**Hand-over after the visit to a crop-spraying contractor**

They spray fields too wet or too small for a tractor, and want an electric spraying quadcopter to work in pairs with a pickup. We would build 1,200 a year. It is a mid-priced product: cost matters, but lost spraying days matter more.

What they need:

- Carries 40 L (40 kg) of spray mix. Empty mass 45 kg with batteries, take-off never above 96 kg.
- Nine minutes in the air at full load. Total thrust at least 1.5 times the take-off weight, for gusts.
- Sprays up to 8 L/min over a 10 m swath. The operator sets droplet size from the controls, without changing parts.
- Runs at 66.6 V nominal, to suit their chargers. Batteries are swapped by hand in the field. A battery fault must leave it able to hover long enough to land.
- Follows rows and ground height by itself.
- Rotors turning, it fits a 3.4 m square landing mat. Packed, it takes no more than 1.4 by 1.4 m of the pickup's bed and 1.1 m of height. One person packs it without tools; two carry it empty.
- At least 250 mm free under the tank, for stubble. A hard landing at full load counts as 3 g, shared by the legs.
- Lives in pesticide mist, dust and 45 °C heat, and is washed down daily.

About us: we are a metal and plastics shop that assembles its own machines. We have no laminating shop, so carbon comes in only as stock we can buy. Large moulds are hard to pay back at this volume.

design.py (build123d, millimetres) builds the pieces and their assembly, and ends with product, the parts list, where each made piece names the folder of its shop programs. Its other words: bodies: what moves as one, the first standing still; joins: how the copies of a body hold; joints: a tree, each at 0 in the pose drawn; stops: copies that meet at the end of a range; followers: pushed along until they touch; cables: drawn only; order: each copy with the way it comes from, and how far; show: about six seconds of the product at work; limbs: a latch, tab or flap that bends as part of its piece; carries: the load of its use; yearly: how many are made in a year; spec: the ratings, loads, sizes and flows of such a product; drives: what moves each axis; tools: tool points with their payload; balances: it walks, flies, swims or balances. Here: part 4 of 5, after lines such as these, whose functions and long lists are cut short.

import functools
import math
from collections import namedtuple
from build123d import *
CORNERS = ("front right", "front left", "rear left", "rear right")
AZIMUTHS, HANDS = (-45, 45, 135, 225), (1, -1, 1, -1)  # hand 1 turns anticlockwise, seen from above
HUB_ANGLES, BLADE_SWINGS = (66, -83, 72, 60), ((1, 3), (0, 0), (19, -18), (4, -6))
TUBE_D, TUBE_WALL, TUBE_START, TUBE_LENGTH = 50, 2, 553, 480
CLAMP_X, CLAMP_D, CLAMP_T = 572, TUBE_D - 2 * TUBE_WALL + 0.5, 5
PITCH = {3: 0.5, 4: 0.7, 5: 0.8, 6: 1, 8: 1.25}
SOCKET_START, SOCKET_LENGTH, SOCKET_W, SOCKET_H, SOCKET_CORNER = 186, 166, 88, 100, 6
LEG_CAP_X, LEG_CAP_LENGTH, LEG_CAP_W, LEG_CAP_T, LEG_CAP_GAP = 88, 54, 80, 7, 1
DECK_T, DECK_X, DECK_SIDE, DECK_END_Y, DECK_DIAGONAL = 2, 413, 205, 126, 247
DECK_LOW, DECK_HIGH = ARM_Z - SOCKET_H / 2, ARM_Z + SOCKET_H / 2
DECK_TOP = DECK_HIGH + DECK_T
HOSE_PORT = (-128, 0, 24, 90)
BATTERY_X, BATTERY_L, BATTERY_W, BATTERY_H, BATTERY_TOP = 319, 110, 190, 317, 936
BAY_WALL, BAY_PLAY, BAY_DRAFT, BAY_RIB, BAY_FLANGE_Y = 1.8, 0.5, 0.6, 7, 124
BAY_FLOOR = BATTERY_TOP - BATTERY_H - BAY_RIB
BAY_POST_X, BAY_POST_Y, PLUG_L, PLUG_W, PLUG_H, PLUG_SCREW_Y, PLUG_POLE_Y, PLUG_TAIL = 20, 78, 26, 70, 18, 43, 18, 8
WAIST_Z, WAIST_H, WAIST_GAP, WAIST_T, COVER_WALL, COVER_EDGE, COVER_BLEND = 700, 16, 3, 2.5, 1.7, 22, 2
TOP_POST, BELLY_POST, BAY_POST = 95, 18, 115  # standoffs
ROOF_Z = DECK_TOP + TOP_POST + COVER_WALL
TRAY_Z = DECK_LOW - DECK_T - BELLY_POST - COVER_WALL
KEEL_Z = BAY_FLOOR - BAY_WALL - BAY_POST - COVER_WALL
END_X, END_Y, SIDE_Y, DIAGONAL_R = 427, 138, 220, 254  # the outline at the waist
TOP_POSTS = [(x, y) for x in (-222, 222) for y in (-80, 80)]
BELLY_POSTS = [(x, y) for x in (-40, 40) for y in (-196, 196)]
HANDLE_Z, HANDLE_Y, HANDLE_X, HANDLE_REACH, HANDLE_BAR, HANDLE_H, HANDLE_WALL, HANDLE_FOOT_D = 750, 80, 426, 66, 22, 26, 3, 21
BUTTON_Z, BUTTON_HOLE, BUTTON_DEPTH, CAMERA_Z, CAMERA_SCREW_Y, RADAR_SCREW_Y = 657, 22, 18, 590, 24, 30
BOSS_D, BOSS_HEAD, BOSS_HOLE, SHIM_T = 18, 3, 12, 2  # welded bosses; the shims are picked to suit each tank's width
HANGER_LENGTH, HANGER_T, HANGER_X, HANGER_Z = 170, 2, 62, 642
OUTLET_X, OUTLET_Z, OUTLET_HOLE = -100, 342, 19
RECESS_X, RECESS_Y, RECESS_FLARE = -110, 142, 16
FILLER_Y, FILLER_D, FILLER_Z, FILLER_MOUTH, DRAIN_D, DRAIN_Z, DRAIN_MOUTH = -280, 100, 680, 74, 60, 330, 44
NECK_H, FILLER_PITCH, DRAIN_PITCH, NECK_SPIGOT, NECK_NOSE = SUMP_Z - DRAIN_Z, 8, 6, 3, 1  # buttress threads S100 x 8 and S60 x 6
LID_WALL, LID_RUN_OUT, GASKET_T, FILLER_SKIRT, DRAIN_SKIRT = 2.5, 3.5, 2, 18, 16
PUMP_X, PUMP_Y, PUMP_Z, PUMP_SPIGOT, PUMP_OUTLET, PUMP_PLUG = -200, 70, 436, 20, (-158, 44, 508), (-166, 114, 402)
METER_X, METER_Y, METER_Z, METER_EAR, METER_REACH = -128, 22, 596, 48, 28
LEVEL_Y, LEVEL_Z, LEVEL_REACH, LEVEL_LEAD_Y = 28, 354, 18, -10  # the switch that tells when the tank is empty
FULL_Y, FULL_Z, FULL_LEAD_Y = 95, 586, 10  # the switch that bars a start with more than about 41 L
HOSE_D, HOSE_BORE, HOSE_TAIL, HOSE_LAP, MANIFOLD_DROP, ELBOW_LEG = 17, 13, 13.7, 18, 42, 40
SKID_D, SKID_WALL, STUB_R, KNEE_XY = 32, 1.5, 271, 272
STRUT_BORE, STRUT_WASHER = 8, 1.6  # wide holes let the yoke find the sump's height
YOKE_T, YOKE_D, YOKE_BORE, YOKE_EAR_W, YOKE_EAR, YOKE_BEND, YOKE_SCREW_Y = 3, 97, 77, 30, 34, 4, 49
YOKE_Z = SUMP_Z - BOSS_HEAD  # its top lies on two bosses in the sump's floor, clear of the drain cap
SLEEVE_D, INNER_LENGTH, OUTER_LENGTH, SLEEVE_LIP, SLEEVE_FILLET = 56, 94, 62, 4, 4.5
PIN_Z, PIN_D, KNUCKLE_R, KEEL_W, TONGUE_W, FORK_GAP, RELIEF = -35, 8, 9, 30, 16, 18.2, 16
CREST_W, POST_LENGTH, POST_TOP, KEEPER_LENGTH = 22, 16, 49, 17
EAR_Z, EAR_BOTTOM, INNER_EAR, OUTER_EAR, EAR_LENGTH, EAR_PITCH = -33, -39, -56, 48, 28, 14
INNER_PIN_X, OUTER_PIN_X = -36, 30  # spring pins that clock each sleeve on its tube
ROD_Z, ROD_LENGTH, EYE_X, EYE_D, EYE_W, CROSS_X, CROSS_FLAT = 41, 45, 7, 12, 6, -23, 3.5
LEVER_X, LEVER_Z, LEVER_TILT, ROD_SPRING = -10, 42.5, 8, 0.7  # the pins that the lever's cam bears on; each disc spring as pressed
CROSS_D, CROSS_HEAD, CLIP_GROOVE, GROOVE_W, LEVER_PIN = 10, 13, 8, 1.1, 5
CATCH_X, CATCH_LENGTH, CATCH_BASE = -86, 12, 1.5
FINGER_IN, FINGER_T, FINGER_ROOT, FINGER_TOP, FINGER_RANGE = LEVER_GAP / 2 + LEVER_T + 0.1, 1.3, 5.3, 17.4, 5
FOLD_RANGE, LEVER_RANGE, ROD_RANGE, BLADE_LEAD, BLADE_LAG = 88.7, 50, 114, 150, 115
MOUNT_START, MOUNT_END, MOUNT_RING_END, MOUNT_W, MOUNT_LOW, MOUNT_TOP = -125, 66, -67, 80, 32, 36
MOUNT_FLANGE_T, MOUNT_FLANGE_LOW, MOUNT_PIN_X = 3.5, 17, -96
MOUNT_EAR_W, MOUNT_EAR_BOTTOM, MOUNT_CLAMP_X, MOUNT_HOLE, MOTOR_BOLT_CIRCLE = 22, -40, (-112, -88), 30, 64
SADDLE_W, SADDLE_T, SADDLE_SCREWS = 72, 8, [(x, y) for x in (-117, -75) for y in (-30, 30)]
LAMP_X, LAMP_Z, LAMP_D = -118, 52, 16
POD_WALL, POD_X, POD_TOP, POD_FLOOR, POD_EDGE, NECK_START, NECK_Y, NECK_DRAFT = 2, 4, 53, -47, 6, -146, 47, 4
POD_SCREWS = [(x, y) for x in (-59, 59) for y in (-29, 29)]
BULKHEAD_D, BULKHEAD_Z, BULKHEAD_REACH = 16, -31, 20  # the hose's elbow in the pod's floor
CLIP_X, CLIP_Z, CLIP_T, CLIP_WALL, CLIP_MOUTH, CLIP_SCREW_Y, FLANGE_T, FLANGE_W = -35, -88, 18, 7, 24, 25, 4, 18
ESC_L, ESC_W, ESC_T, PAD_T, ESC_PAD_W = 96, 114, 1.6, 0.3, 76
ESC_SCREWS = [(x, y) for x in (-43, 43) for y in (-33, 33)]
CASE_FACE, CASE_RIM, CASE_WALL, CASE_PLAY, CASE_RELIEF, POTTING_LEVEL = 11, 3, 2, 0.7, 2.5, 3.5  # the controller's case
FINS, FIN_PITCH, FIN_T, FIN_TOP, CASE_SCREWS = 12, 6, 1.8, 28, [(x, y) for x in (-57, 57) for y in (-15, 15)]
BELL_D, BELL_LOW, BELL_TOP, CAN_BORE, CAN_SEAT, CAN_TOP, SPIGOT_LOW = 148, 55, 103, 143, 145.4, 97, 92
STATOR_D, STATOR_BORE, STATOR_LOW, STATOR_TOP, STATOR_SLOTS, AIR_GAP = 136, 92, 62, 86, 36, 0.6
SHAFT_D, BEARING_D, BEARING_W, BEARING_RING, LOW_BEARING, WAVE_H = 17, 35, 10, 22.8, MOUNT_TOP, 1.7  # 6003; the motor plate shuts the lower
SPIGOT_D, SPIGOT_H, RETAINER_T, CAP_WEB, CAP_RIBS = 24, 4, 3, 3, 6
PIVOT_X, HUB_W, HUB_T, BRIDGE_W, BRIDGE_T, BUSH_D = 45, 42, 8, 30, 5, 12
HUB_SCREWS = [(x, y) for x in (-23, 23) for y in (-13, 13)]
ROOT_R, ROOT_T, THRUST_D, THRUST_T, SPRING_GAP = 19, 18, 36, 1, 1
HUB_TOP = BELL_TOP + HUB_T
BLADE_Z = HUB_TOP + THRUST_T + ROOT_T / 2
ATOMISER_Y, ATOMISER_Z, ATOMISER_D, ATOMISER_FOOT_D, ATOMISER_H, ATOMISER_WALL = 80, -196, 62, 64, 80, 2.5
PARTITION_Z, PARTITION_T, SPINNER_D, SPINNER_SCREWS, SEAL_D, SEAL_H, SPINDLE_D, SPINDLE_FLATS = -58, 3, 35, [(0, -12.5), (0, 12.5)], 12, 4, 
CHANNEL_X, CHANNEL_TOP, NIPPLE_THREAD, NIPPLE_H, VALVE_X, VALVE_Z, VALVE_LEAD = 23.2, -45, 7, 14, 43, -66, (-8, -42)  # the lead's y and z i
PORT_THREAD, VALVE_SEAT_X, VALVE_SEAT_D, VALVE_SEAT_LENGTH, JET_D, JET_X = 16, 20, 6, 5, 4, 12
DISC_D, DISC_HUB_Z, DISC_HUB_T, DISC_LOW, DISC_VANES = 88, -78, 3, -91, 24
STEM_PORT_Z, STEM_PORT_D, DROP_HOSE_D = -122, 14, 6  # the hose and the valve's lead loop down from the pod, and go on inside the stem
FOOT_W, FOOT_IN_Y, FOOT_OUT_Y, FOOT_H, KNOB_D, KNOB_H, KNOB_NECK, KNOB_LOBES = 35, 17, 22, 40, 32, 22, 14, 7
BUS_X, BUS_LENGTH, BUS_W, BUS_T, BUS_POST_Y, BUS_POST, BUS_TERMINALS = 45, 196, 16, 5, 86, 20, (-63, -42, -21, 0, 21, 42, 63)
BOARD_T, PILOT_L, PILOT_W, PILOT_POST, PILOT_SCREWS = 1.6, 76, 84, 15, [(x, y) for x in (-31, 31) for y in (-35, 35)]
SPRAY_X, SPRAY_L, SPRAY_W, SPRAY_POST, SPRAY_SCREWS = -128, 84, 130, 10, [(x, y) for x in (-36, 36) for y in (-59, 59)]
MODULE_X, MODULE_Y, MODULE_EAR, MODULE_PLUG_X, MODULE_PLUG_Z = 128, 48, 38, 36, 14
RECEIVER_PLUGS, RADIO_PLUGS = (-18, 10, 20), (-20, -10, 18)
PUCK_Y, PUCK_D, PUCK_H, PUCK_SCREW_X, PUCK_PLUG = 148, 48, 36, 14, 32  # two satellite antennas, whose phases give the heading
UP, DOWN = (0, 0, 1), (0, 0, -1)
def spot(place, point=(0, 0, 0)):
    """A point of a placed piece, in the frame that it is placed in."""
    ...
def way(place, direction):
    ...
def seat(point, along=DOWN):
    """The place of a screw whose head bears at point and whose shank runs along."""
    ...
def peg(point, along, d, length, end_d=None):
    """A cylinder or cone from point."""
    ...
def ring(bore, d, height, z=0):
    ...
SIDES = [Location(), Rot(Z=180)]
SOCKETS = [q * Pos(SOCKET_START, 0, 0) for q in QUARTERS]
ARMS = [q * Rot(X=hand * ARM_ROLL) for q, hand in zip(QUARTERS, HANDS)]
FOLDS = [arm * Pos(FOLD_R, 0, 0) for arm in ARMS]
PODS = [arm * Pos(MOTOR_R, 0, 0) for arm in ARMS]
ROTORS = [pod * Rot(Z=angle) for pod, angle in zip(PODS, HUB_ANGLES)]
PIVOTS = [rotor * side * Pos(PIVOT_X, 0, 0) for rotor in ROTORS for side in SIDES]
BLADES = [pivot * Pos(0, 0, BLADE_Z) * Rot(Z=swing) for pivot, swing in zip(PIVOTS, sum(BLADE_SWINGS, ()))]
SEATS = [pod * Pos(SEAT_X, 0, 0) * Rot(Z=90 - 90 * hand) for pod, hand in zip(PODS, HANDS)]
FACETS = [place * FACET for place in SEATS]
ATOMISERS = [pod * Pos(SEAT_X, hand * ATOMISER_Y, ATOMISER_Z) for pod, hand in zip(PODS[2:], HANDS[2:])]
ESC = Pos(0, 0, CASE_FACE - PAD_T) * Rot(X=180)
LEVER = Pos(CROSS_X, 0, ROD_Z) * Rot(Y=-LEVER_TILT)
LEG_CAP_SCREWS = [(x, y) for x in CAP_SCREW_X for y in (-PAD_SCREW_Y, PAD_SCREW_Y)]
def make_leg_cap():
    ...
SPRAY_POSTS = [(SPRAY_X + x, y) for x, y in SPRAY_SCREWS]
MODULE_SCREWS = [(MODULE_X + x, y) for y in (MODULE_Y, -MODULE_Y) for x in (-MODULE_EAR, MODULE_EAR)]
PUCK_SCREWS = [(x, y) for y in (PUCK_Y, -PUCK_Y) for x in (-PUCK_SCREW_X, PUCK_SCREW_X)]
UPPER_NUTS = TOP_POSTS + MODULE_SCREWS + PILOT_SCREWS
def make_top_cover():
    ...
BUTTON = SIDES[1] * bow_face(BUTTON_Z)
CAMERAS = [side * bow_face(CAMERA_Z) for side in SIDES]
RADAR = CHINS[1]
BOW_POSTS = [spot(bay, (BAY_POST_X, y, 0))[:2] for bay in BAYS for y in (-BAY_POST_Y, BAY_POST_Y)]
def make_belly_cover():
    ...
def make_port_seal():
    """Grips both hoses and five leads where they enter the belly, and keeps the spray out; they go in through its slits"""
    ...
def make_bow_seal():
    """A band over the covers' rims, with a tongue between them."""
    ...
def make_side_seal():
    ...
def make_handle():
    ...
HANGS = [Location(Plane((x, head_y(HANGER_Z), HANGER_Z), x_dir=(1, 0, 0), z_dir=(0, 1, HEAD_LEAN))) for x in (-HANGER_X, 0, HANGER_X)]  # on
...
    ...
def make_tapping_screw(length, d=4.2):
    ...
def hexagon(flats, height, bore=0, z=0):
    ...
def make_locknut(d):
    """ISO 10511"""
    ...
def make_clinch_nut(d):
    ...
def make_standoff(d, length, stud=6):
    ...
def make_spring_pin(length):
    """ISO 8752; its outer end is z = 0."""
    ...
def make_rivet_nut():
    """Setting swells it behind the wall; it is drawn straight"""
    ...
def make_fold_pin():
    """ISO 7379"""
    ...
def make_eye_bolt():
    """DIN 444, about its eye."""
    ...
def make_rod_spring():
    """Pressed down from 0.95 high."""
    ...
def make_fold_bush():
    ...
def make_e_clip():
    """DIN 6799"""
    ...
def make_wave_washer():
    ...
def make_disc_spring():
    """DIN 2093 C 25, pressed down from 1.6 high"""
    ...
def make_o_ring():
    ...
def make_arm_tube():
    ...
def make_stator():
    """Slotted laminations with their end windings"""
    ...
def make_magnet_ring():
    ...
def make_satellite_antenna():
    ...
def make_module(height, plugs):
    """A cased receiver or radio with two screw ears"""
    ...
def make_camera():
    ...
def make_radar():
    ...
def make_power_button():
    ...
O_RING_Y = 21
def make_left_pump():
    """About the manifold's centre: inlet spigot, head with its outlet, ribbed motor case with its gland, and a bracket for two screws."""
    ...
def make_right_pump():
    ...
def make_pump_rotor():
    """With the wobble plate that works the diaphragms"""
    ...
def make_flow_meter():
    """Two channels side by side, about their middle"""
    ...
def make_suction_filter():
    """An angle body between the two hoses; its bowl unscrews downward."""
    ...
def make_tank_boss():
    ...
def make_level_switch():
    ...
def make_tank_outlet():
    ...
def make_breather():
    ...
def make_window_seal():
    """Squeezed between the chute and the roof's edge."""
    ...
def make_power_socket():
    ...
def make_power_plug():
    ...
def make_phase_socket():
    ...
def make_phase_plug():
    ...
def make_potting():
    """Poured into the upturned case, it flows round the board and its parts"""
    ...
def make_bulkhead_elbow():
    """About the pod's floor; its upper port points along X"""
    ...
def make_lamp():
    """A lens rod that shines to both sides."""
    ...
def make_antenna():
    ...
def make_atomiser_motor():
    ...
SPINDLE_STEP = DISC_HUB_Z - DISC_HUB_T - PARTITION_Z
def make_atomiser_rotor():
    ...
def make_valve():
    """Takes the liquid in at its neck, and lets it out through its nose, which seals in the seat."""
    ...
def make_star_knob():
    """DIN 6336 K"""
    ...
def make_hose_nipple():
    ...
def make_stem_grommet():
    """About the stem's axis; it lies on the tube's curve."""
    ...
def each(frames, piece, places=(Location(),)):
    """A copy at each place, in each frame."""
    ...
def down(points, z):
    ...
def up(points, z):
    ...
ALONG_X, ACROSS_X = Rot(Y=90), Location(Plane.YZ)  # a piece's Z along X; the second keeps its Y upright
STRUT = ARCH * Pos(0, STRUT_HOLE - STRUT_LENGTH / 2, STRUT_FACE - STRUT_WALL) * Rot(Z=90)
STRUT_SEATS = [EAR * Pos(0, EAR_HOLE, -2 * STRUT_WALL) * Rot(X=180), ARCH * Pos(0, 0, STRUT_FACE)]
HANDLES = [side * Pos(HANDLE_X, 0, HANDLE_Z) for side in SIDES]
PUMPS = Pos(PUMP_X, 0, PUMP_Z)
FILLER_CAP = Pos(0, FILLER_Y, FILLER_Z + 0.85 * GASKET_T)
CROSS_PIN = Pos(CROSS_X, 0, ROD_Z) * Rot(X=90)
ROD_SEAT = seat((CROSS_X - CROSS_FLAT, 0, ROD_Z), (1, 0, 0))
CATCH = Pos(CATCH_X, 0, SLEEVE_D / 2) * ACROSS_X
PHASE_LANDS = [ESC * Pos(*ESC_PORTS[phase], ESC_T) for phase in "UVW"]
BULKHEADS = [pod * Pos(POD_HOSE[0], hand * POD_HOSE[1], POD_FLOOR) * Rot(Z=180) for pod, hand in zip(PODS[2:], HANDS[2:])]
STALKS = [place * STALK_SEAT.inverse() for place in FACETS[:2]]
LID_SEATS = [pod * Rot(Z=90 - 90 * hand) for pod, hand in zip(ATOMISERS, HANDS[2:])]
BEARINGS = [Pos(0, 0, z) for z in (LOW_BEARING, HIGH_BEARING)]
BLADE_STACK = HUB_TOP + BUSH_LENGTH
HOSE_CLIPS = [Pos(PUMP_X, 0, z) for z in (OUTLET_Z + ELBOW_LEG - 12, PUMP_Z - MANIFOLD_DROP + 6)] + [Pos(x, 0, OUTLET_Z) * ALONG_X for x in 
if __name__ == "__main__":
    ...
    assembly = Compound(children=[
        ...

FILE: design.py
        *each(down(SPRAY_POSTS, DECK_TOP), make_standoff(3, SPRAY_POST)),  # Board standoff
        Pos(SPRAY_X, 0, DECK_TOP + SPRAY_POST) * make_spray_board(),  # Spray board-1
        *each(down(SPRAY_POSTS, DECK_TOP + SPRAY_POST + BOARD_T), make_button_screw(3, 8)),  # Board screw
        Pos(MODULE_X, MODULE_Y, DECK_TOP) * make_module(24, RECEIVER_PLUGS),  # Satellite receiver-1
        *each(down([(0, PUCK_Y), (0, -PUCK_Y)], DECK_TOP), make_satellite_antenna()),  # Satellite antenna
        *each(up(PUCK_SCREWS, DECK_HIGH), make_button_screw(4, 6)),  # Antenna screw
        Pos(MODULE_X, -MODULE_Y, DECK_TOP) * make_module(24, RADIO_PLUGS),  # Radio-1
        *each(down(MODULE_SCREWS, DECK_TOP + 3), make_button_screw(4, 8)),  # Module screw
        make_top_cover(),  # Top cover-1
        *each(SIDES, make_window_seal(), [Pos(BATTERY_X, 0, ROOF_Z)]),  # Window seal
        make_belly_cover(),  # Belly cover-1
        Pos(HOSE_PORT[0], 0, TRAY_Z + COVER_WALL) * make_port_seal(),  # Port seal-1
        Pos(0, 0, SKIRT_Z) * make_tank_skirt(),  # Tank skirt-1
        *each(SIDES, make_bow_seal(), [Pos(0, 0, WAIST_Z)]),  # Bow seal
        *each(SIDES, make_side_seal(), [Pos(0, SIDE_Y, WAIST_Z)]),  # Side seal
        *each(down(TOP_POSTS, DECK_TOP), make_standoff(4, TOP_POST)),  # Top standoff
        *each(up(BELLY_POSTS, DECK_LOW - DECK_T), make_standoff(4, BELLY_POST)),  # Belly standoff
        *each(up(BOW_POSTS, BAY_FLOOR - BAY_WALL), make_standoff(4, BAY_POST, 0)),  # Bow standoff
        *each(down(BOW_POSTS, BAY_FLOOR), make_button_screw(4, 10)),  # Standoff screw
        *each(down(TOP_POSTS, ROOF_Z) + up(BELLY_POSTS, TRAY_Z) + up(BOW_POSTS, KEEL_Z), make_button_screw(4, 10)),  # Cover screw
        *each(HANDLES, make_handle()),  # Handle
        *each(HANDLES, make_cap_screw(6, 25), [seat((HANDLE_WALL + 0.2, y, 0), (-1, 0, 0)) for y in (-HANDLE_Y, HANDLE_Y)]),  # Handle screw
        *each(CAMERAS, make_camera()),  # Camera
        RADAR * make_radar(),  # Radar-1
        *each(CAMERAS, make_button_screw(4, 6), up([(-CAMERA_SCREW_Y, 0), (CAMERA_SCREW_Y, 0)], -COVER_WALL)),  # Camera screw
        *each([RADAR], make_button_screw(4, 6), up([(-RADAR_SCREW_Y, 0), (RADAR_SCREW_Y, 0)], -COVER_WALL)),  # Radar screw
        BUTTON * make_power_button(),  # Power button-1
        BUTTON * hexagon(25, 3, BUTTON_HOLE, -COVER_WALL - 3),  # Button nut-1
        make_tank(),  # Tank-1
        *each([seat(b.at, b.along) for b in TANK_NUTS], make_tank_boss()),  # Tank nut
        *each(SIDES, ring(6.4, BOSS_D, SHIM_T, BOSS_HEAD), HANGS),  # Tank shim
        *each([seat(at, (1, 0, 0)) for at in ((OUTLET_X, LEVEL_Y, LEVEL_Z), (RECESS_X, FULL_Y, FULL_Z))], make_level_switch()),  # Level switch
        *each(SIDES, make_button_screw(6, 16), [place * Pos(0, 0, HANGER_OFF + HANGER_T) for place in HANGS]),  # Tank screw
        Pos(0, FILLER_Y, FILLER_Z) * make_filler_neck(),  # Filler neck-1

        Pos(0, 0, DRAIN_Z) * Rot(X=180) * make_drain_neck(),  # Drain neck-1
        Pos(0, FILLER_Y, FILLER_Z) * make_strainer(),  # Strainer-1
        Pos(0, FILLER_Y, FILLER_Z) * ring(FILLER_MOUTH + 8, FILLER_D - 4, GASKET_T),  # Filler gasket-1
        FILLER_CAP * make_filler_cap(),  # Filler cap-1
        FILLER_CAP * make_breather(),  # Breather-1
        Pos(0, 0, DRAIN_Z - GASKET_T) * ring(DRAIN_MOUTH + 2, DRAIN_D - 4, GASKET_T),  # Drain gasket-1
        Pos(0, 0, DRAIN_Z - 0.85 * GASKET_T) * Rot(X=180) * make_drain_cap(),  # Drain cap-1
        seat((OUTLET_X, 0, OUTLET_Z), (1, 0, 0)) * make_tank_outlet(),  # Tank outlet-1
        Pos(SUCTION_START, 0, OUTLET_Z) * ALONG_X * make_suction_hose(),  # Suction hose-1
        Pos(PUMP_X, 0, OUTLET_Z) * make_suction_filter(),  # Suction filter-1
        Pos(PUMP_X, 0, OUTLET_Z + ELBOW_LEG - HOSE_LAP) * make_riser_hose(),  # Riser hose-1
        *each(HOSE_CLIPS, ring(HOSE_D, HOSE_D + 1.2, 6)),  # Hose clip
        PUMPS * make_manifold(),  # Manifold-1
        PUMPS * make_left_pump(),  # Left pump-1
        PUMPS * make_right_pump(),  # Right pump-1
        PUMPS * Rot(X=-90) * make_pump_rotor(),  # Left pump rotor-1
        PUMPS * Rot(X=90) * make_pump_rotor(),  # Right pump rotor-1
        *each([PUMPS], make_o_ring(), [Pos(0, y, 0) * Rot(X=90) for y in (O_RING_Y, -O_RING_Y)]),  # Pump O-ring
        Pos(METER_X, 0, METER_Z) * make_flow_meter(),  # Flow meter-1
        *each([seat((RECESS_X - BOSS_HEAD - 4, y, z), (1, 0, 0)) for y, z in PUMP_SCREWS + METER_SCREWS], make_cap_screw(6, 16)),  # Pump screw
        *each(SIDES, make_skid()),  # Skid
        *each(SOCKETS, make_leg_cap(), [Pos(LEG_CAP_X, 0, -SOCKET_H / 2)]),  # Leg cap
        *each(SOCKETS, make_cap_screw(6, 16), up(LEG_CAP_SCREWS, -SOCKET_H / 2 - LEG_CAP_GAP - LEG_CAP_T)),  # Leg screw
        make_sump_yoke(),  # Sump yoke-1
        *each(up(YOKE_SCREWS, YOKE_Z - YOKE_T), make_button_screw(6, 12)),  # Sump screw
        *each(SIDES, make_strut(), [STRUT]),  # Strut
        *each(SIDES, make_clinch_nut(6), [EAR * Pos(0, EAR_HOLE, YOKE_T)]),  # Yoke nut
        *each(SIDES, ring(6.4, 12, STRUT_WASHER), STRUT_SEATS),  # Strut washer
        *each(SIDES, make_button_screw(6, 12), [STRUT_SEATS[0] * Pos(0, 0, STRUT_WASHER)]),  # Yoke screw
        *each(SIDES, make_button_screw(6, 20), [STRUT_SEATS[1] * Pos(0, 0, STRUT_WASHER)]),  # Arch screw
        *each(SIDES, make_rivet_nut(), [ARCH * Pos(0, 0, SKID_D / 2)]),  # Arch nut
        *each(FOLDS, make_inner_sleeve()),  # Inner sleeve
        *each(FOLDS, make_outer_sleeve()),  # Outer sleeve
        *each(FOLDS, make_spring_pin(10), [Pos(INNER_PIN_X, 0, SLEEVE_D / 2)]),  # Inner pin
        *each(FOLDS, make_spring_pin(6), [Pos(OUTER_PIN_X, 0, SLEEVE_D / 2)]),  # Outer pin
        *each(FOLDS, make_cap_screw(5, 30), [seat((x, -KEEL_W / 2, EAR_Z), (0, 1, 0)) for x in INNER_CLAMPS + OUTER_CLAMPS]),  # Sleeve screw
        *each(FOLDS, make_fold_bush(), [seat((0, side * TONGUE_W / 2, PIN_Z), (0, -side, 0)) for side in (1, -1)]),  # Fold bush
        *each(FOLDS, make_fold_pin(), [seat((0, KEEL_W / 2, PIN_Z), (0, 1, 0))]),  # Fold pin
        *each(FOLDS, ring(6.4, 12, 1.6), [seat((0, KEEL_W / 2, PIN_Z), (0, -1, 0))]),  # Fold washer
        *each(FOLDS, make_locknut(6), [seat((0, KEEL_W / 2 + 1.6, PIN_Z), (0, -1, 0))]),  # Fold nut
        *each(FOLDS, make_latch_lever(), [LEVER]),  # Latch lever
        *each(FOLDS, peg((0, 0, 0), UP, LEVER_PIN, 10), [seat((LEVER_X, side * 3.3, LEVER_Z), (0, -side, 0)) for side in (1, -1)]),  # Lever pin
        *each(FOLDS, make_cross_pin(), [CROSS_PIN]),  # Cross pin
        *each(FOLDS, make_e_clip(), [CROSS_PIN * Pos(0, 0, CROSS_END + 0.05)]),  # Cross pin clip
        *each(FOLDS, make_eye_bolt(), [Pos(EYE_X, 0, ROD_Z) * ALONG_X]),  # Latch rod
        *each(FOLDS, peg((0, 0, 0), UP, LEVER_PIN, CREST_W), [seat((EYE_X, -CREST_W / 2, ROD_Z), (0, -1, 0))]),  # Eye pin
        *each(FOLDS, make_rod_spring(), [ROD_SEAT, ROD_SEAT * Pos(0, 0, 2 * ROD_SPRING) * Rot(X=180)]),  # Rod spring
        *each(FOLDS, make_locknut(5), [ROD_SEAT * Pos(0, 0, 2 * ROD_SPRING)]),  # Rod nut
        *each(FOLDS, make_lever_catch(), [CATCH]),  # Lever catch
        *each(FOLDS, make_button_screw(3, 6), [Pos(CATCH_X, 0, SLEEVE_D / 2 + CATCH_BASE)]),  # Catch screw
        *each(ARMS, make_arm_tube(), [Pos(TUBE_START, 0, 0) * ALONG_X]),  # Arm tube
        *each([arm * Pos(CLAMP_X, 0, 0) * Rot(Z=90 - 90 * hand) for arm, hand in zip(ARMS, HANDS)], make_cable_clamp(), [ACROSS_X]),  # Cable clamp
        *each(PODS, make_motor_clamp()),  # Motor clamp
        *each(PODS, make_spring_pin(10), [Pos(MOUNT_PIN_X, 0, MOUNT_LOW)]),  # Mount pin
        *each(PODS, make_motor_plate()),  # Motor plate
        *each(PODS, make_cap_screw(5, 12), down(SADDLE_SCREWS, MOUNT_TOP)),  # Plate screw
        *each(PODS, make_lamp(), [Pos(LAMP_X, 0, LAMP_Z) * Rot(X=90)]),  # Navigation lamp
        *each(PODS, make_cap_screw(5, 22), [seat((x, -MOUNT_EAR_W / 2, EAR_Z), (0, 1, 0)) for x in MOUNT_CLAMP_X]),  # Mount screw
        *each(PODS, make_upper_shell()),  # Upper shell
        *each(PODS, make_lower_shell()),  # Lower shell
        *each(PODS, make_tapping_screw(22), up(POD_SCREWS, WELL_FLOOR)),  # Shell screw
        *each(PODS, make_controller_case()),  # Controller case
        *each(PODS, make_button_screw(4, 25), up(CASE_SCREWS, CASE_FACE)),  # Case screw
        *each(PODS, make_thermal_pad(), [Pos(0, 0, CASE_FACE - PAD_T)]),  # Thermal pad
        *each(PODS, make_motor_controller(), [ESC]),  # Motor controller
        *each(PODS, make_button_screw(3, 6), up(ESC_SCREWS, CASE_FACE - PAD_T - ESC_T)),  # Controller screw
        *each(PODS, make_power_socket(), [ESC * Pos(0, 0, ESC_T)]),  # Power socket
        *each(PODS, make_power_plug(), [ESC * Pos(0, 0, ESC_T)]),  # Power plug
        *each(PODS, make_phase_socket(), PHASE_LANDS),  # Phase socket
        *each(PODS, make_phase_plug(), PHASE_LANDS),  # Phase plug
        *each(PODS, make_potting()),  # Potting
        *each(PODS, make_leg_clip(), [Pos(CLIP_X, 0, POD_FLOOR) * ACROSS_X]),  # Leg clip
        *each(PODS, make_tapping_screw(16), up(CLIP_SCREWS, POD_FLOOR - FLANGE_T)),  # Clip screw
        *each(FACETS, make_button_screw(4, 16), up(SEAT_SCREWS, -FLANGE_T)),  # Seat screw
        *each(FACETS, make_locknut(4), down(SEAT_SCREWS, POD_WALL + SEAT_PAD)),  # Seat nut
        *each(PODS, make_stator_carrier()),  # Stator carrier
        *each(PODS, make_button_screw(5, 16), up(MOTOR_BOLTS, MOUNT_LOW)),  # Motor screw
        *each(PODS, make_stator()),  # Stator
        *each(PODS, ring(BEARING_RING + 0.4, BEARING_D, BEARING_W), BEARINGS),  # Bearing outer ring
        *each(ROTORS, ring(SHAFT_D, BEARING_RING, BEARING_W), BEARINGS),  # Bearing inner ring
        *each(PODS, make_wave_washer(), [Pos(0, 0, HIGH_BEARING - WAVE_H)]),  # Preload washer
        *each(ROTORS, make_bearing_spacer(), [Pos(0, 0, LOW_BEARING + BEARING_W)]),  # Bearing spacer
        *each(ROTORS, make_rotor_shaft()),  # Rotor shaft
        *each(ROTORS, make_rotor_cap()),  # Rotor cap
        *each(ROTORS, make_rotor_can()),  # Rotor can
        *each(ROTORS, make_magnet_ring()),  # Magnet ring
        *each(ROTORS, ring(6.6, SPACER_D, RETAINER_T), [Pos(0, 0, LOW_BEARING - RETAINER_T)]),  # Thrust washer
        *each(ROTORS, make_button_screw(6, 16), up([(0, 0)], LOW_BEARING - RETAINER_T)),  # Thrust screw
        *each(ROTORS, make_hub_plate(), [Pos(0, 0, BELL_TOP)]),  # Hub plate
        *each(ROTORS, make_sunk_screw(5, 16), down(HUB_SCREWS, HUB_TOP - 0.1)),  # Hub screw
        *each(PIVOTS, make_blade_bush(), [Pos(0, 0, HUB_TOP)]),  # Blade bush
        *each(PIVOTS, ring(BUSH_D + 0.2, THRUST_D, THRUST_T), [Pos(0, 0, z) for z in (HUB_TOP, BLADE_Z + ROOT_T / 2)]),  # Blade washer
        *each(PIVOTS, make_disc_spring(), [Pos(0, 0, BLADE_STACK - SPRING_GAP)]),  # Friction spring
        *each(BLADES[0:2] + BLADES[4:6], make_anticlockwise_blade()),  # Anticlockwise blade
        *each(BLADES[2:4] + BLADES[6:8], make_clockwise_blade()),  # Clockwise blade
        *each(ROTORS, make_hub_bridge(), [Pos(0, 0, BLADE_STACK)]),  # Hub bridge
        *each(PIVOTS, make_button_screw(8, 35), [Pos(0, 0, BLADE_STACK + BRIDGE_T)]),  # Blade screw
        *each(STALKS, make_antenna_stalk()),  # Antenna stalk
        *each(STALKS, make_antenna()),  # Antenna
        *each(FACETS[2:], make_stem_foot()),  # Stem foot
        *each(SEATS[2:], make_atomiser_stem()),  # Atomiser stem
        *each(FACETS[2:], make_cap_screw(5, 45), [seat((0, FOOT_GRIP - FOOT_IN_Y, KNOB_Z), (0, 1, 0))]),  # Foot screw
        *each(FACETS[2:], make_star_knob(), [seat((0, FOOT_OUT_Y - FOOT_GRIP, KNOB_Z), (0, -1, 0))]),  # Stem knob
        *each(SEATS[2:], make_stem_grommet(), [Pos(0, ATOMISER_Y, STEM_PORT_Z)]),  # Stem grommet
        *each(LID_SEATS, make_tapping_screw(9.5), [seat(b.at, b.along) for b in LID_BORES]),  # Stem screw
        *each(ATOMISERS, make_tapping_screw(9.5, 2.9), [seat(b.at, b.along) for b in SKIRT_BORES]),  # Skirt screw
        *each(BULKHEADS, make_bulkhead_elbow()),  # Bulkhead elbow
        *each(BULKHEADS, hexagon(19, 4, BULKHEAD_D, -4)),  # Bulkhead nut
        *each(LID_SEATS, make_atomiser_cap()),  # Atomiser cap
        *each(ATOMISERS, make_atomiser_housing()),  # Atomiser housing
        *each(ATOMISERS, make_atomiser_motor(), [Pos(0, 0, PARTITION_Z)]),  # Atomiser motor
        *each(ATOMISERS, make_atomiser_rotor(), [Pos(0, 0, PARTITION_Z)]),  # Atomiser rotor
        *each(ATOMISERS, make_button_screw(3, 8), up(SPINNER_SCREWS, PARTITION_Z - PARTITION_T)),  # Atomiser screw
        *each(ATOMISERS, ring(SPINDLE_D, SEAL_D, SEAL_H), [Pos(0, 0, PARTITION_Z - SEAL_H)]),  # Lip seal
        *each(ATOMISERS, make_atomiser_disc()),  # Atomiser disc
        *each(ATOMISERS, make_locknut(4), up([(0, 0)], DISC_HUB_Z - DISC_HUB_T)),  # Disc nut
        *each(ATOMISERS, make_valve(), [seat((VALVE_X, 0, VALVE_Z), (-1, 0, 0))]),  # Spray valve
        *each(ATOMISERS, make_hose_nipple(), [Pos(CHANNEL_X, 0, CHANNEL_TOP)]),  # Hose nipple
    ])


def made(material, finish, **more):
    return dict(material=material, finish=finish, **more)


def unit(name, material, finish, grams, *threads, **more):
    return dict(bought=name, material=material, finish=finish, grams=grams, **({"threads": list(threads)} if threads else {}), **more)


def thread(male, d, start, end, pitch=None):
    return {"male": male, "d": d, "pitch": pitch or PITCH[d], "from": list(start), "to": list(end)}


def axial(male, d, z0, z1, pitch=None, x=0, y=0):
    return thread(male, d, (x, y, z0), (x, y, z1), pitch)


def screw(name):
    return {"bought": name, "material": "stainless steel A2", "finish": "blackened steel"}


def standoff(d, length, grams, stud=6):
    return unit(f"hexagon standoff M{d} x {length}, {'male' if stud else 'female'}-female", "aluminium", "aluminium", grams,
                axial(False, d, length, length - min(10, length - 2)), axial(True, d, 0, -stud) if stud else axial(False, d, 0, 10))


ANODISED, BLACK, WHITE, MILKY, RUBBER = "black anodised", "#1d1d1f plastic", "#e9e6ea plastic", "#d9d5d0 plastic", "black rubber"
T6, NYLON = "aluminium 6061-T6", "PA6-GF30"
MOTOR = "frameless brushless outrunner motor 136 x 24, 36 slots, 42 poles, 45 KV, 66 V, 110 A peak, with thermistor"
PUMP = "{} self-priming diaphragm pump with check valves, brushless motor and driver, 66 V 70 W, 5 L/min at 2 bar, lifts 1.5 m dry"
SPINNER = "brushless motor 3536 with driver, 66 V 120 W, 250 KV, sealed socket, shaft 6 with two flats and an M4 end"
MADE = {
    "Lower deck": made(T6, ANODISED), "Upper deck": made(T6, ANODISED), "Frame rail": made("aluminium 6063-T6", ANODISED), "End rail": made("aluminium 6063-T6", ANODISED),
    "Corner socket": made("aluminium 6063-T6", ANODISED), "Tank hanger": made("aluminium 6063-T6", ANODISED), "Root tube": made(T6, ANODISED), "Leg cap": made(T6, ANODISED),
    "Socket collar": made("rubber EPDM", RUBBER), "Socket boot": made("rubber EPDM", RUBBER), "Bow seal": made("rubber EPDM", RUBBER), "Side seal": made("rubber EPDM", RUBBER),
    "Battery bay": made("PA6-GF30 V0", BLACK), "Busbar": made("copper", "tin"), "Top cover": made("ASA", WHITE), "Belly cover": made("ASA", WHITE), "Handle": made(NYLON, BLACK),
    "Flight controller": made("FR4", "green"), "Spray board": made("FR4", "green"), "Motor controller": made("FR4", "green"), "Thermal pad": made("silicone", "grey rubber"),
    "Tank": made("HDPE", MILKY), "Tank skirt": made("rubber EPDM", RUBBER), "Battery chute": made("ASA", BLACK), "Controller case": made("aluminium A380", "aluminium"),
    "Strainer": made("PP", BLACK), "Manifold": made("PP-GF30", BLACK), "Suction hose": made("TPU", "clear", tube=HOSE_D), "Riser hose": made("TPU", BLACK, tube=HOSE_D),
    "Skid": made("aluminium 6063-T6", "black paint"), "Strut": made("aluminium 6063-T6", "black paint"), "Sump yoke": made("aluminium 5052-H32", "black paint"),
    "Inner sleeve": made(T6, ANODISED), "Outer sleeve": made(T6, ANODISED), "Latch lever": made("stainless steel 420", "black paint"), "Cross pin": made("stainless steel 420", "stainless steel"),
    "Lever catch": made("acetal (POM)", BLACK, flexible=True), "Motor clamp": made(T6, ANODISED), "Motor plate": made(T6, ANODISED), "Upper shell": made(NYLON, BLACK), "Lower shell": made(NYLON, BLACK), "Leg clip": made("TPU", BLACK),
    "Cable clamp": made("rubber EPDM", RUBBER), "Port seal": made("rubber EPDM", RUBBER),
    "Stator carrier": made(T6, "aluminium"), "Rotor cap": made("aluminium A380", "black paint"), "Rotor can": made("mild steel S235", "black paint"),
    "Rotor shaft": made("stainless steel 303", "stainless steel"), "Bearing spacer": made(T6, "aluminium"),
    "Hub plate": made(T6, ANODISED), "Hub bridge": made(T6, ANODISED), "Blade bush": made("stainless steel 303", "stainless steel"),
    "Anticlockwise blade": made(NYLON, BLACK), "Clockwise blade": made(NYLON, BLACK), "Antenna stalk": made("TPU", BLACK),
    "Stem foot": made("TPU", BLACK), "Atomiser stem": made("aluminium 6063-T6", ANODISED), "Atomiser disc": made("acetal (POM)", BLACK),
    "Atomiser cap": made("PBT-GF30", BLACK), "Atomiser housing": made("PBT-GF30", BLACK),
}
SCREWS = {  # machine screws go in with threadlocker, but for those with a locknut or a spring washer
    "ISO7380 M3x6": ("Catch screw", "Controller screw"), "ISO7380 M3x8": ("Board screw",), "ISO7380 M4x6": ("Rail screw", "Plug screw", "Damper screw", "Camera screw", "Radar screw", "Antenna screw"),
    "ISO7380 M4x8": ("Hanger screw", "Module screw"), "ISO7380 M4x10": ("Deck screw", "Bay screw", "Standoff screw", "Cover screw"), "ISO7380 M4x16": ("Seat screw",), "ISO7380 M4x25": ("Case screw",), "ISO7380 M5x16": ("Motor screw",),
    "ISO7380 M6x10": ("Socket screw", "Insulator screw"), "ISO7380 M6x12": ("Busbar screw", "Yoke screw", "Sump screw"), "ISO7380 M6x16": ("Thrust screw", "Tank screw"), "ISO7380 M6x20": ("Arch screw",),
    "ISO7380 M8x35": ("Blade screw",), "ISO4762 M5x12": ("Plate screw",), "ISO4762 M5x22": ("Mount screw",), "ISO4762 M5x30": ("Sleeve screw",), "ISO4762 M5x45": ("Foot screw",), "ISO4762 M6x16": ("Leg screw", "Pump screw"),
    "ISO4762 M6x25": ("Handle screw",), "ISO10642 M5x16": ("Hub screw",),
    "TAPPING 2.9x9.5": ("Skirt screw",), "TAPPING 4.2x9.5": ("Stem screw",), "TAPPING 4.2x16": ("Clip screw",), "TAPPING 4.2x22": ("Shell screw",),
    "ISO10511 M4": ("Disc nut", "Seat nut"), "ISO10511 M5": ("Rod nut",), "ISO10511 M6": ("Fold nut",), "CLINCH M3": ("Board nut",), "CLINCH M4": ("Deck nut",), "CLINCH M6": ("Yoke nut",),
    "ISO7089 M6": ("Fold washer", "Strut washer"), "DIN6799 8": ("Cross pin clip",),
}
BOUGHT = {
    "Bearing outer ring": {"bought": "BEARING 6003"}, "Bearing inner ring": {"bought": "BEARING 6003"}, "Pump O-ring": {"bought": "ORING 16x2.5", "material": "rubber FKM"},
    "Battery": unit("plug-in lithium battery 18S 66.6 V 15 Ah, 225 A peak, with fuse, protection, thermistor, self-holding anti-spark switch, isolated 12 V outlet, key grooves and sprung latch pins", "lithium cells in PC-ABS", BLACK, 6500),
    "Battery plug": unit("sealed blind-mate battery connector, 2 poles 250 A with signal pins, contacts floating 1.5 each way", "PA6-GF30 V0 and copper", BLACK, 70, *[axial(False, 4, 0, 5, y=y) for y in (-PLUG_SCREW_Y, PLUG_SCREW_Y)]),
    "Insulator": unit("busbar insulator 18 x 20, M6", "bakelite", "#8c2a1e plastic", 12, axial(False, 6, 0, 9), axial(False, 6, BUS_POST, BUS_POST - 9)),
    "Cable lug": unit("crimp ring terminal 16 mm2, M5", "copper", "tin", 5),  # thinner leads have lugs with a smaller barrel
    "Terminal screw": unit("socket cap screw M5 x 8 with captive conical spring washer", "stainless steel A2", "stainless steel", 3, axial(True, 5, 0, TERMINAL_WASHER - 8)),
    "Atomiser screw": unit("button head sealing screw M3 x 8 with a ring under its head", "stainless steel 316", "stainless steel", 0.6, axial(True, 3, 0, -8)),
    "Fused lug": unit("ring terminal M5 with in-line fuse holder and fuse, 15 A 125 V DC", "copper", BLACK, 12),
    "Power socket": unit("keyed power socket for soldering, 2 poles 120 A", "copper", BLACK, 14), "Power plug": unit("keyed angle power plug with sealing lip, 2 poles 120 A, 10 mm2", "copper", BLACK, 20),
    "Phase socket": unit("bullet socket 6 for soldering, insulated, 120 A", "copper", BLACK, 4), "Phase plug": unit("angle bullet plug 6 with sealing boot, 120 A", "copper", BLACK, 6),
    "Potting": unit("polyurethane potting resin, poured", "polyurethane resin", BLACK, 60),
    "Lever pin": unit("half-length grooved pin 5 x 10, ISO 8745, hardened to 52 HRC", "stainless steel 420", "stainless steel", 1.5),
    "Eye pin": unit("half-length grooved pin 5 x 22, ISO 8745", "stainless steel 303", "stainless steel", 3.4),
    "Deck dowel": unit("half-length grooved pin 6 x 10, ISO 8745", "stainless steel 303", "stainless steel", 2.2),
    "Latch rod": unit("eye bolt DIN 444 B, M5 x 45", "stainless steel A4", "blackened steel", 9, axial(True, 5, 16 - ROD_LENGTH, -ROD_LENGTH)),
    "Rod spring": unit("disc spring 12 x 5.2 x 0.6, 500 N", "stainless spring steel 301", "stainless steel", 0.4, flexible=True),
    "Damper": unit("vibration mount 15 x 15 M4, stud and tapped hole", "zinc steel", "black", 7, axial(True, 4, 0, -6), axial(False, 4, PILOT_POST, PILOT_POST - 5)),
    "Board standoff": standoff(3, SPRAY_POST, 0.6), "Top standoff": standoff(4, TOP_POST, 10), "Belly standoff": standoff(4, BELLY_POST, 2), "Bow standoff": standoff(4, BAY_POST, 7, 0),
    "Deck standoff": standoff(4, SOCKET_H, 11, 0),
    "Satellite receiver": unit("two-antenna RTK satellite receiver with heading, CAN, 5 V 2 W", "ASA", BLACK, 60),

    "Satellite antenna": unit("multi-band helix satellite antenna 48 x 36", "ASA", BLACK, 30, *[axial(False, 4, 0, 6, x=x) for x in (-PUCK_SCREW_X, PUCK_SCREW_X)]), "Radio": unit("two-antenna control and video radio, 12 V 6 W", "aluminium", ANODISED, 90),
    "Camera": unit("flight camera in its bracket, IP67, 12 V 2 W", "PC-ABS", BLACK, 70, *[axial(False, 4, 0, 6, x=x) for x in (-CAMERA_SCREW_Y, CAMERA_SCREW_Y)]),
    "Radar": unit("terrain radar with range finder, IP67, CAN, 12 V 3 W", "PC-ABS", BLACK, 80, *[axial(False, 4, 0, 6, x=x) for x in (-RADAR_SCREW_Y, RADAR_SCREW_Y)]),
    "Power button": unit("momentary push switch 22 mm, IP67, 24 V 2 A", "aluminium", ANODISED, 25, axial(True, BUTTON_HOLE, 0, -16, 1)),
    "Button nut": unit("panel nut M22x1", "brass", "nickel", 4, axial(False, BUTTON_HOLE, -COVER_WALL, -COVER_WALL - 3, 1)),
    **{name: unit(f"slotted spring pin ISO 8752 5 x {length}", "stainless spring steel 301", "stainless steel", length / 10)
       for name, length in (("Locating pin", 10), ("Inner pin", 10), ("Outer pin", 6), ("Mount pin", 10))},
    "Friction spring": unit("disc spring DIN 2093 C, 25 x 12.2 x 0.7, 600 N", "stainless spring steel 301", "stainless steel", 2, flexible=True),
    "Rail grommet": unit("push-in rubber grommet for a 25 mm hole, 25 x 19, 1.5 mm panel", "rubber EPDM", RUBBER, 3),
    "Deck grommet": unit("push-in rubber grommet for a 35 mm hole, 35 x 29, 2 mm panel", "rubber EPDM", RUBBER, 3),
    "Edge trim": unit("rubber edge trim for 2 mm sheet, 310 long", "rubber EPDM", RUBBER, 5),
    "Tube bush": unit("ribbed push-in bush for tube 42 x 2", "LDPE", BLACK, 2.5),
    "Window seal": unit("sponge rubber seal, L section, 630 long", "foam EPDM", RUBBER, 9),
    "Arch nut": unit("closed-end blind rivet nut M6, sealed head, stainless", "stainless steel 316", "stainless steel", 6, axial(False, 6, -6, -17.5)),
    "Tank nut": unit("spin-weld boss 18 with a blind stainless insert M6", "HDPE", MILKY, 5, axial(False, 6, BOSS_HEAD, -10.5)),
    "Tank shim": unit("shim washer 6.4 x 18, picked from 0.5 to 4", "aluminium", "aluminium", 1.2),
    "Filler neck": unit("spin-weld tank neck, buttress thread S100 x 8", "HDPE", MILKY, 50, axial(True, FILLER_D, -NECK_NOSE, -NECK_H, FILLER_PITCH)),
    "Drain neck": unit("spin-weld tank neck, buttress thread S60 x 6", "HDPE", MILKY, 22, axial(True, DRAIN_D, -NECK_NOSE, -NECK_H, DRAIN_PITCH)),
    "Filler cap": unit("tank cap with breather hole, buttress thread S100 x 8", "PP", BLACK, 38, axial(False, FILLER_D, -LID_RUN_OUT, -FILLER_SKIRT, FILLER_PITCH)),
    "Drain cap": unit("tank cap, buttress thread S60 x 6", "PP", BLACK, 18, axial(False, DRAIN_D, -LID_RUN_OUT, -DRAIN_SKIRT, DRAIN_PITCH)),
    "Level switch": unit("push-in optical level switch 12 with sealing bush, 12 V 0.2 W", "PPSU", MILKY, 6),
    "Filler gasket": unit("flat sealing ring 82 x 96 x 2", "rubber FKM", RUBBER, 7), "Drain gasket": unit("flat sealing ring 46 x 56 x 2", "rubber FKM", RUBBER, 3),
    "Breather": unit("push-in tank breather valve 12", "rubber FKM", RUBBER, 2),
    "Bulkhead elbow": unit("push-in bulkhead elbow M16 x 1, tube 8 to 6", "PBT-GF30", BLACK, 11, axial(True, BULKHEAD_D, POD_WALL, -9, 1)),
    "Bulkhead nut": unit("panel nut M16x1", "PBT-GF30", BLACK, 1, axial(False, BULKHEAD_D, 0, -4, 1)),
    "Tank outlet": unit("push-in tank connector with sealing bush, hose 13", "PP", MILKY, 8), "Suction filter": unit("angle suction filter with screwed bowl, 50 mesh, hose 13", "PP", BLACK, 24),
    "Hose clip": unit("ear hose clip 17", "stainless steel 304", "stainless steel", 1.6),
    "Left pump": unit(PUMP.format("left-hand"), "PPS-GF40", BLACK, 380), "Left pump rotor": unit(PUMP.format("left-hand"), "PPS-GF40", BLACK, 70),
    "Right pump": unit(PUMP.format("right-hand"), "PPS-GF40", BLACK, 380), "Right pump rotor": unit(PUMP.format("right-hand"), "PPS-GF40", BLACK, 70),
    "Flow meter": unit("two-channel ultrasonic flow meter, 0.3 to 8 L/min, 12 V 1 W", "PP", BLACK, 110),
    "Fold pin": unit("shoulder screw 8 x 30, M6, ISO 7379", "stainless steel 316", "blackened steel", 19, axial(True, 6, -2.6, -11)),
    "Fold bush": unit("flanged plain bush 8 x 10 x 7.5, flange 15, plastic", "filled pa6 with solid lubricant", "dark grey plastic", 0.45),
    "Arm tube": unit("roll-wrapped carbon fibre tube 50 x 46 x 480, ground to 49.96, with two 5 mm holes in line", "carbon fibre", "#242426 plastic", 225),
    "Stator": unit(MOTOR, "copper on silicon steel", "copper", 950),
    "Magnet ring": unit(MOTOR, "neodymium", "nickel", 210),
    "Preload washer": unit("wave spring washer 34.6 x 29 x 0.4, 60 N", "spring steel", "bright steel", 0.9, flexible=True),
    "Navigation lamp": unit("LED navigation lamp 16 x 90, IP67, 12 V 0.5 W", "PC", "clear", 14),
    "Thrust washer": unit("thick washer 6.6 x 22 x 3", "stainless steel A2", "stainless steel", 8),
    "Blade washer": unit("ptfe-faced steel thrust washer 12.2 x 36 x 1", "stainless steel 304", "blackened steel", 6),
    "Antenna": unit("bendable dipole antenna insert 2.4 GHz", "TPU", BLACK, 14),
    "Atomiser motor": unit(SPINNER, "aluminium", ANODISED, 80, *[axial(False, 3, 0, 6, y=y) for _, y in SPINNER_SCREWS]),
    "Atomiser rotor": unit(SPINNER, "stainless steel 316", "stainless steel", 35, axial(True, 4, SPINDLE_STEP, SPINDLE_STEP - 6)),
    "Stem knob": unit("star knob DIN 6336 K, 32, with a brass insert M5", "PA6-GF30", BLACK, 11, axial(False, 5, 0, 12)),
    "Lip seal": unit("shaft seal 6 x 12 x 4", "rubber FKM", RUBBER, 0.8),
    "Spray valve": unit("cartridge solenoid valve M8 with its two sealing rings and a potted lead with plug, normally shut, 12 V 3 W", "PPS-GF40", "#27304a plastic", 32, axial(True, 8, 0, -PORT_THREAD)),
    "Hose nipple": unit("round push-in fitting M6 with hexagon socket and sealing ring, tube 6", "stainless steel 316", "stainless steel", 5, axial(True, 6, 0, -NIPPLE_THREAD)),
    "Stem grommet": unit("push-in rubber grommet for a 14 mm hole in a tube", "rubber EPDM", RUBBER, 0.4),
}


def own(name, k, count=1):
    """The copies of a piece on the k-th of its assemblies."""
    return [f"{name}-{k * count + i + 1}" for i in range(count)]


def one(name, k=0):
    return f"{name}-{k + 1}"


def some(name, first, last):
    return [f"{name}-{i}" for i in range(first, last + 1)]


def blade(k, i):
    return one("Anticlockwise blade" if HANDS[k] > 0 else "Clockwise blade", k // 2 * 2 + i)


def put(copies, place, direction, travel, **more):
    return {"put": [copies] if isinstance(copies, str) else copies, "from": way(place or Location(), direction), "travel": travel, **more}


def group(name, first, *steps):
    return {"group": name, "steps": [{"put": [first]}, *steps]}


def hinge(name, on, place, at, axis, **more):
    return {"name": name, "type": "hinge", "on": on, "moves": name, "at": spot(place, at), "axis": way(place, axis), **more}


OUT, IN, LEFT, RIGHT = (1, 0, 0), (-1, 0, 0), (0, 1, 0), (0, -1, 0)
LEVER_OPEN, ROD_OPEN = 48, 60
PARKED = [hand * (90 - angle % 180) for hand, angle in zip(HANDS, HUB_ANGLES)]  # turns each hub square to its arm
BODIES, JOINS, JOINTS, STOPS, DRIVES, LIMBS, FOLLOWERS = {"frame": ["Lower deck-1"]}, [], [], [], [], [], []
for k, corner in enumerate(CORNERS):
    arm, rotor, lever, rod = (f"{corner} {part}" for part in ("arm", "rotor", "lever", "rod"))
    BODIES[arm] = [c for name, count in (("Outer sleeve", 1), ("Fold bush", 2), ("Arm tube", 1), ("Cable clamp", 1), ("Motor clamp", 1), ("Motor plate", 1), ("Plate screw", 4), ("Navigation lamp", 1), ("Mount screw", 2), ("Upper shell", 1), ("Lower shell", 1), ("Shell screw", 4),
                                         ("Thermal pad", 1), ("Motor controller", 1), ("Controller screw", 4), ("Leg clip", 1), ("Clip screw", 2), ("Seat screw", 2), ("Seat nut", 2), ("Stator carrier", 1),
                                         ("Controller case", 1), ("Case screw", 4), ("Potting", 1), ("Power socket", 1), ("Power plug", 1), ("Phase socket", 3), ("Phase plug", 3), ("Outer pin", 1), ("Mount pin", 1), ("Eye pin", 1),
                                         ("Motor screw", 4), ("Stator", 1), ("Bearing outer ring", 2), ("Preload washer", 1)) for c in own(name, k, count)] + own("Sleeve screw", k, 4)[2:]
    BODIES[rotor] = [c for name, count in (("Rotor cap", 1), ("Rotor can", 1), ("Magnet ring", 1), ("Rotor shaft", 1), ("Bearing inner ring", 2), ("Bearing spacer", 1), ("Thrust washer", 1), ("Thrust screw", 1),
                                           ("Hub plate", 1), ("Hub screw", 4), ("Blade bush", 2), ("Blade washer", 4), ("Friction spring", 2), ("Hub bridge", 1), ("Blade screw", 2)) for c in own(name, k, count)]
    BODIES[lever], BODIES[rod] = own("Latch lever", k), [one(name, k) for name in ("Latch rod", "Cross pin", "Cross pin clip", "Rod nut")] + own("Rod spring", k, 2)
    JOINS += [[one(a, k), one(b, k), how] for a, b, how in (
        ("Root tube", "Corner socket", "glue"), ("Locating pin", "Corner socket", "press"), ("Cable clamp", "Arm tube", "press"), ("Socket collar", "Corner socket", "glue"), ("Socket boot", "Corner socket", "glue"), ("Inner sleeve", "Root tube", "clamp"), ("Outer sleeve", "Arm tube", "clamp"),
        ("Motor clamp", "Arm tube", "clamp"), ("Navigation lamp", "Upper shell", "glue"), ("Stator", "Stator carrier", "glue"), ("Magnet ring", "Rotor can", "glue"), ("Rotor can", "Rotor cap", "glue"), ("Rotor shaft", "Rotor cap", "press"),
        ("Inner pin", "Inner sleeve", "press"), ("Outer pin", "Outer sleeve", "press"), ("Mount pin", "Motor clamp", "press"), ("Eye pin", "Outer sleeve", "press"),
        ("Potting", "Controller case", "glue"), ("Power socket", "Motor controller", "solder"), ("Power plug", "Power socket", "press"))]
    JOINS += [join for socket, plug in zip(own("Phase socket", k, 3), own("Phase plug", k, 3)) for join in ([socket, one("Motor controller", k), "solder"], [plug, socket, "press"])]
    JOINS += [[c, one("Outer sleeve", k), "press"] for c in own("Fold bush", k, 2)] + [[c, one("Inner sleeve", k), "press"] for c in own("Lever pin", k, 2)]
    JOINS += [[c, one("Root tube", k), "press"] for c in own("Tube bush", k, 2)] + [[c, one("Corner socket", k), "press"] for c in own("Deck dowel", k, 4)]
    JOINS += [[one("Bearing outer ring", 2 * k), one("Stator carrier", k), "press"], [one("Leg cap", k), one("Skid", k in (0, 3)), "clamp"]]
    JOINTS += [  # a hand lifts the lever, which slackens the rod and draws the toe from under the pins; then the rod swings up, and the arm is free
        hinge(arm, "frame", FOLDS[k], (0, 0, PIN_Z), LEFT, range=[0, FOLD_RANGE], after={lever: LEVER_OPEN, rod: ROD_OPEN, rotor: PARKED[k]}, holds_by=[one("Latch lever", k), one("Lever pin", 2 * k)]),
        hinge(rod, arm, FOLDS[k], (EYE_X, 0, ROD_Z), LEFT, range=[0, ROD_RANGE], after={lever: LEVER_OPEN}, holds_by="hand"),
        hinge(lever, rod, FOLDS[k], (CROSS_X, 0, ROD_Z), LEFT, range=[0, LEVER_RANGE], holds_by=[one("Latch lever", k), one("Lever catch", k)]),
        hinge(rotor, arm, PODS[k], (0, 0, STATOR_LOW), (0, 0, HANDS[k]))]
    STOPS += [{"joint": joint, "at": at, "between": pair} for joint, at, pair in (
        (arm, 0, [one("Outer sleeve", k), one("Inner sleeve", k)]), (arm, FOLD_RANGE, [one("Leg clip", k), one("Skid", k in (0, 3))]),
        (lever, LEVER_RANGE, [one("Latch lever", k), one("Inner sleeve", k)]), (rod, ROD_RANGE, [one("Latch rod", k), one("Outer sleeve", k)]))]
    for i, side in enumerate((1, -1)):  # the lever presses the catch's two fingers aside as it passes their barbs
        name, catch = f"{corner} catch finger {i + 1}", FOLDS[k] * CATCH
        low, high = sorted((side * (FINGER_IN - FINGER_T), side * (FINGER_IN + 2 * FINGER_T)))
        LIMBS.append({"name": name, "of": one("Lever catch", k), "box": [[low, FINGER_ROOT + 0.2, -CATCH_LENGTH], [high, FINGER_TOP + 1, CATCH_LENGTH]],
                      "at": spot(catch, (side * (FINGER_IN + FINGER_T / 2), FINGER_ROOT + 0.2, 0)), "axis": way(catch, (0, 0, -side)), "range": [0, FINGER_RANGE]})
        FOLLOWERS.append({"joint": name, "between": [one("Lever catch", k), one("Latch lever", k)], "toward": -1})
    DRIVES.append({"joint": rotor, "by": [one("Stator", k), one("Magnet ring", k)], "rated": 15, "peak": 23, "speed": 14400})  # it starts on a ramp of 3 s, so that the blades swing out and don't lag
    for i in (0, 1):
        name, swing, ends = f"{corner} blade {i + 1}", BLADE_SWINGS[k][i], sorted((HANDS[k] * BLADE_LEAD, -HANDS[k] * BLADE_LAG))
        BODIES[name] = [blade(k, i)]
        JOINTS.append(hinge(name, rotor, BLADES[2 * k + i], (0, 0, 0), UP, range=[end - swing for end in ends], after={f"{corner} blade {2 - i}": -BLADE_SWINGS[k][1 - i]},
                            holds_by=[one("Blade washer", 4 * k + 2 * i + 1), blade(k, i)]))
    if k < 2:
        BODIES[arm] += [one("Antenna stalk", k), one("Antenna", k)]
        JOINS.append([one("Antenna", k), one("Antenna stalk", k), "glue"])
    else:
        j, disc = k - 2, f"{corner} disc"
        BODIES[arm] += [one(name, j) for name in ("Stem foot", "Foot screw", "Stem knob", "Atomiser stem", "Stem grommet", "Stem screw", "Bulkhead elbow", "Bulkhead nut", "Atomiser cap", "Atomiser housing", "Atomiser motor", "Lip seal", "Spray valve", "Hose nipple")]
        BODIES[arm] += own("Skirt screw", j, 2) + own("Atomiser screw", j, 2)
        BODIES[disc] = [one(name, j) for name in ("Atomiser disc", "Atomiser rotor", "Disc nut")]
        JOINS += [[one(a, j), one(b, j), how] for a, b, how in (("Atomiser stem", "Atomiser cap", "glue"), ("Stem grommet", "Atomiser stem", "press"), ("Lip seal", "Atomiser housing", "press"))]
        JOINTS.append(hinge(disc, arm, ATOMISERS[j], (0, 0, PARTITION_Z), UP))
        DRIVES.append({"joint": disc, "by": [one("Atomiser motor", j), one("Atomiser rotor", j)], "rated": 0.11, "peak": 0.2, "speed": 72000})  # the spray board's limits: 12000 rpm up to 1.5 L/min, 7000 rpm at 4 L/min
for side, sign in (("Left", 1), ("Right", -1)):
    name = f"{side.lower()} pump"
    BODIES[name] = [f"{side} pump rotor-1"]
    JOINTS.append(hinge(name, "frame", PUMPS, (0, sign * PUMP_Y, 0), (0, sign, 0)))
    DRIVES.append({"joint": name, "by": [f"{side} pump-1", f"{side} pump rotor-1"], "rated": 0.16, "peak": 0.2, "speed": 18000})
JOINS += [[c, "Tank-1", "weld"] for c in some("Tank nut", 1, len(TANK_NUTS))] + [[one("Arch nut", i), one("Skid", i), "crimp"] for i in (0, 1)]  # rivet nuts are set by pulling
JOINS += [[c, "Belly cover-1", "glue"] for c in some("Bow seal", 1, 2) + some("Side seal", 1, 2) + ["Port seal-1", "Tank skirt-1"]]
JOINS += [join for i in (0, 1) for join in ([one("Battery chute", i), one("Battery bay", i), "glue"], [one("Window seal", i), "Top cover-1", "glue"])]
JOINS += [[one("Battery", i), one("Battery bay", i), "snap"] for i in (0, 1)]  # its pins spring out into the bay's holes, and its grip draws them in
LOWER_NUTS, UPPER_FITTINGS = some("Deck nut", 1, len(BELLY_POSTS)), some("Deck nut", len(BELLY_POSTS) + 1, len(BELLY_POSTS + UPPER_NUTS)) + some("Board nut", 1, 4)
JOINS += [[c, "Lower deck-1", "press"] for c in LOWER_NUTS] + [[c, "Upper deck-1", "press"] for c in UPPER_FITTINGS]
JOINS += [[c, "Sump yoke-1", "press"] for c in some("Yoke nut", 1, 2)] + [[neck, "Tank-1", "weld"] for neck in ("Filler neck-1", "Drain neck-1")]
JOINS += [["Tank outlet-1", "Tank-1", "press"], ["Level switch-1", "Tank-1", "press"], ["Level switch-2", "Tank-1", "press"], ["Suction hose-1", "Tank outlet-1", "press"], ["Suction hose-1", "Suction filter-1", "press"], ["Riser hose-1", "Suction filter-1", "press"], ["Riser hose-1", "Manifold-1", "press"]]
JOINS += [[one("Hose clip", i), "Riser hose-1" if i < 2 else "Suction hose-1", "crimp"] for i in range(4)]


def arm_steps(k):
    """The motor and the controller, then the arm with its rotor."""
    pod = PODS[k]
    bearings = [[one("Bearing outer ring", 2 * k + i), one("Bearing inner ring", 2 * k + i)] for i in (0, 1)]
    washers = own("Blade washer", k, 4)
    def fit(name, count, direction, travel):
        return put(own(name, k, count), pod, direction, travel)
    bell = group(f"bell {k + 1}", one("Rotor cap", k), fit("Rotor shaft", 1, UP, 70), fit("Rotor can", 1, DOWN, 20), fit("Magnet ring", 1, DOWN, 40))
    motor = group(f"motor {k + 1}", one("Stator carrier", k), put(bearings[0], pod, DOWN, 20), fit("Bearing spacer", 1, UP, 45), fit("Preload washer", 1, UP, 20), put(bearings[1], pod, UP, 15),
                  fit("Stator", 1, UP, 35), bell, put(f"@bell {k + 1}", pod, UP, 60), fit("Thrust washer", 1, DOWN, 10), fit("Thrust screw", 1, DOWN, 20))
    controller = group(f"controller {k + 1}", one("Controller case", k), fit("Thermal pad", 1, DOWN, 15),
                       group(f"bridge {k + 1}", one("Motor controller", k), fit("Power socket", 1, DOWN, 10), fit("Phase socket", 3, DOWN, 10)), put(f"@bridge {k + 1}", pod, DOWN, 15),
                       fit("Controller screw", 4, DOWN, 15), {"put": own("Potting", k), "in_place": "poured"})
    return group(f"arm {k + 1}", one("Arm tube", k), fit("Outer sleeve", 1, IN, 65), fit("Outer pin", 1, UP, 10), put(own("Sleeve screw", k, 4)[2:], pod, RIGHT, 32),
                 put(one("Fold bush", 2 * k), pod, LEFT, 10), put(one("Fold bush", 2 * k + 1), pod, RIGHT, 10), fit("Motor clamp", 1, OUT, 70), fit("Mount pin", 1, UP, 15), fit("Mount screw", 2, RIGHT, 25),
                 fit("Motor plate", 1, UP, 20), fit("Plate screw", 4, UP, 20), fit("Upper shell", 1, UP, 45), fit("Navigation lamp", 1, LEFT, 50), motor, put(f"@motor {k + 1}", pod, UP, 45), fit("Motor screw", 4, DOWN, 20),
                 controller, put(f"@controller {k + 1}", pod, DOWN, 40), fit("Case screw", 4, DOWN, 30), fit("Phase plug", 3, DOWN, 15),
                 fit("Hub plate", 1, UP, 10), fit("Hub screw", 4, UP, 20), fit("Blade bush", 2, UP, 10), put(washers[::2], pod, UP, 25),
                 *[put(blade(k, i), pod, UP, 25) for i in (0, 1)],
                 put(washers[1::2], pod, UP, 10), fit("Friction spring", 2, UP, 10), fit("Hub bridge", 1, UP, 10), fit("Blade screw", 2, UP, 40), fit("Cable clamp", 1, IN, 40))


def pod_steps(k):
    """The frame's leads have come up the arm with their plugs on: they are plugged in, the pod is shut, and an atomiser goes into its foot."""
    pod, facet, j = PODS[k], FACETS[k], k - 2
    def fit(name, count, direction, travel, place=pod):
        return put(own(name, k, count), place, direction, travel)
    if k < 2:
        hung = [group(f"pendant {k + 1}", one("Antenna stalk", k), put(one("Antenna", k), STALKS[k], UP, 180)), put(f"@pendant {k + 1}", facet, DOWN, 15)]
    else:
        hung = [put(one("Bulkhead elbow", j), pod, UP, 55), put(one("Bulkhead nut", j), pod, DOWN, 20), put(one("Stem foot", j), facet, DOWN, 15)]
    floor = group(f"pod floor {k + 1}", one("Lower shell", k), *hung, fit("Seat screw", 2, DOWN, 20, facet), fit("Seat nut", 2, UP, 12, facet), fit("Leg clip", 1, DOWN, 10), fit("Clip screw", 2, DOWN, 20))
    steps = [fit("Power plug", 1, DOWN, 15), floor, put(f"@pod floor {k + 1}", pod, DOWN, 85), fit("Shell screw", 4, DOWN, 100)]
    if k < 2:
        return steps
    at = ATOMISERS[j]
    atomiser = group(f"atomiser {j + 1}", one("Atomiser housing", j), put(one("Lip seal", j), at, UP, 65), put([one("Atomiser motor", j), one("Atomiser rotor", j)], at, UP, 95),
                     put(own("Atomiser screw", j, 2), at, DOWN, 30), put(one("Atomiser disc", j), at, DOWN, 20), put(one("Disc nut", j), at, DOWN, 15),
                     put(one("Spray valve", j), at, OUT, 30), put(one("Hose nipple", j), at, UP, 60))
    return steps + [group(f"stem {j + 1}", one("Atomiser stem", j), put(one("Atomiser cap", j), at, DOWN, 30), put([one("Stem screw", j), one("Stem grommet", j)], SEATS[k], RIGHT, 12)),
                    put(f"@stem {j + 1}", facet, DOWN, 30), put(one("Foot screw", j), facet, RIGHT, 48), put(one("Stem knob", j), facet, LEFT, 15), atomiser, put(f"@atomiser {j + 1}", at, DOWN, 15),
                    put(one("Skirt screw", 2 * j), at, LEFT, 10), put(one("Skirt screw", 2 * j + 1), at, RIGHT, 10)]
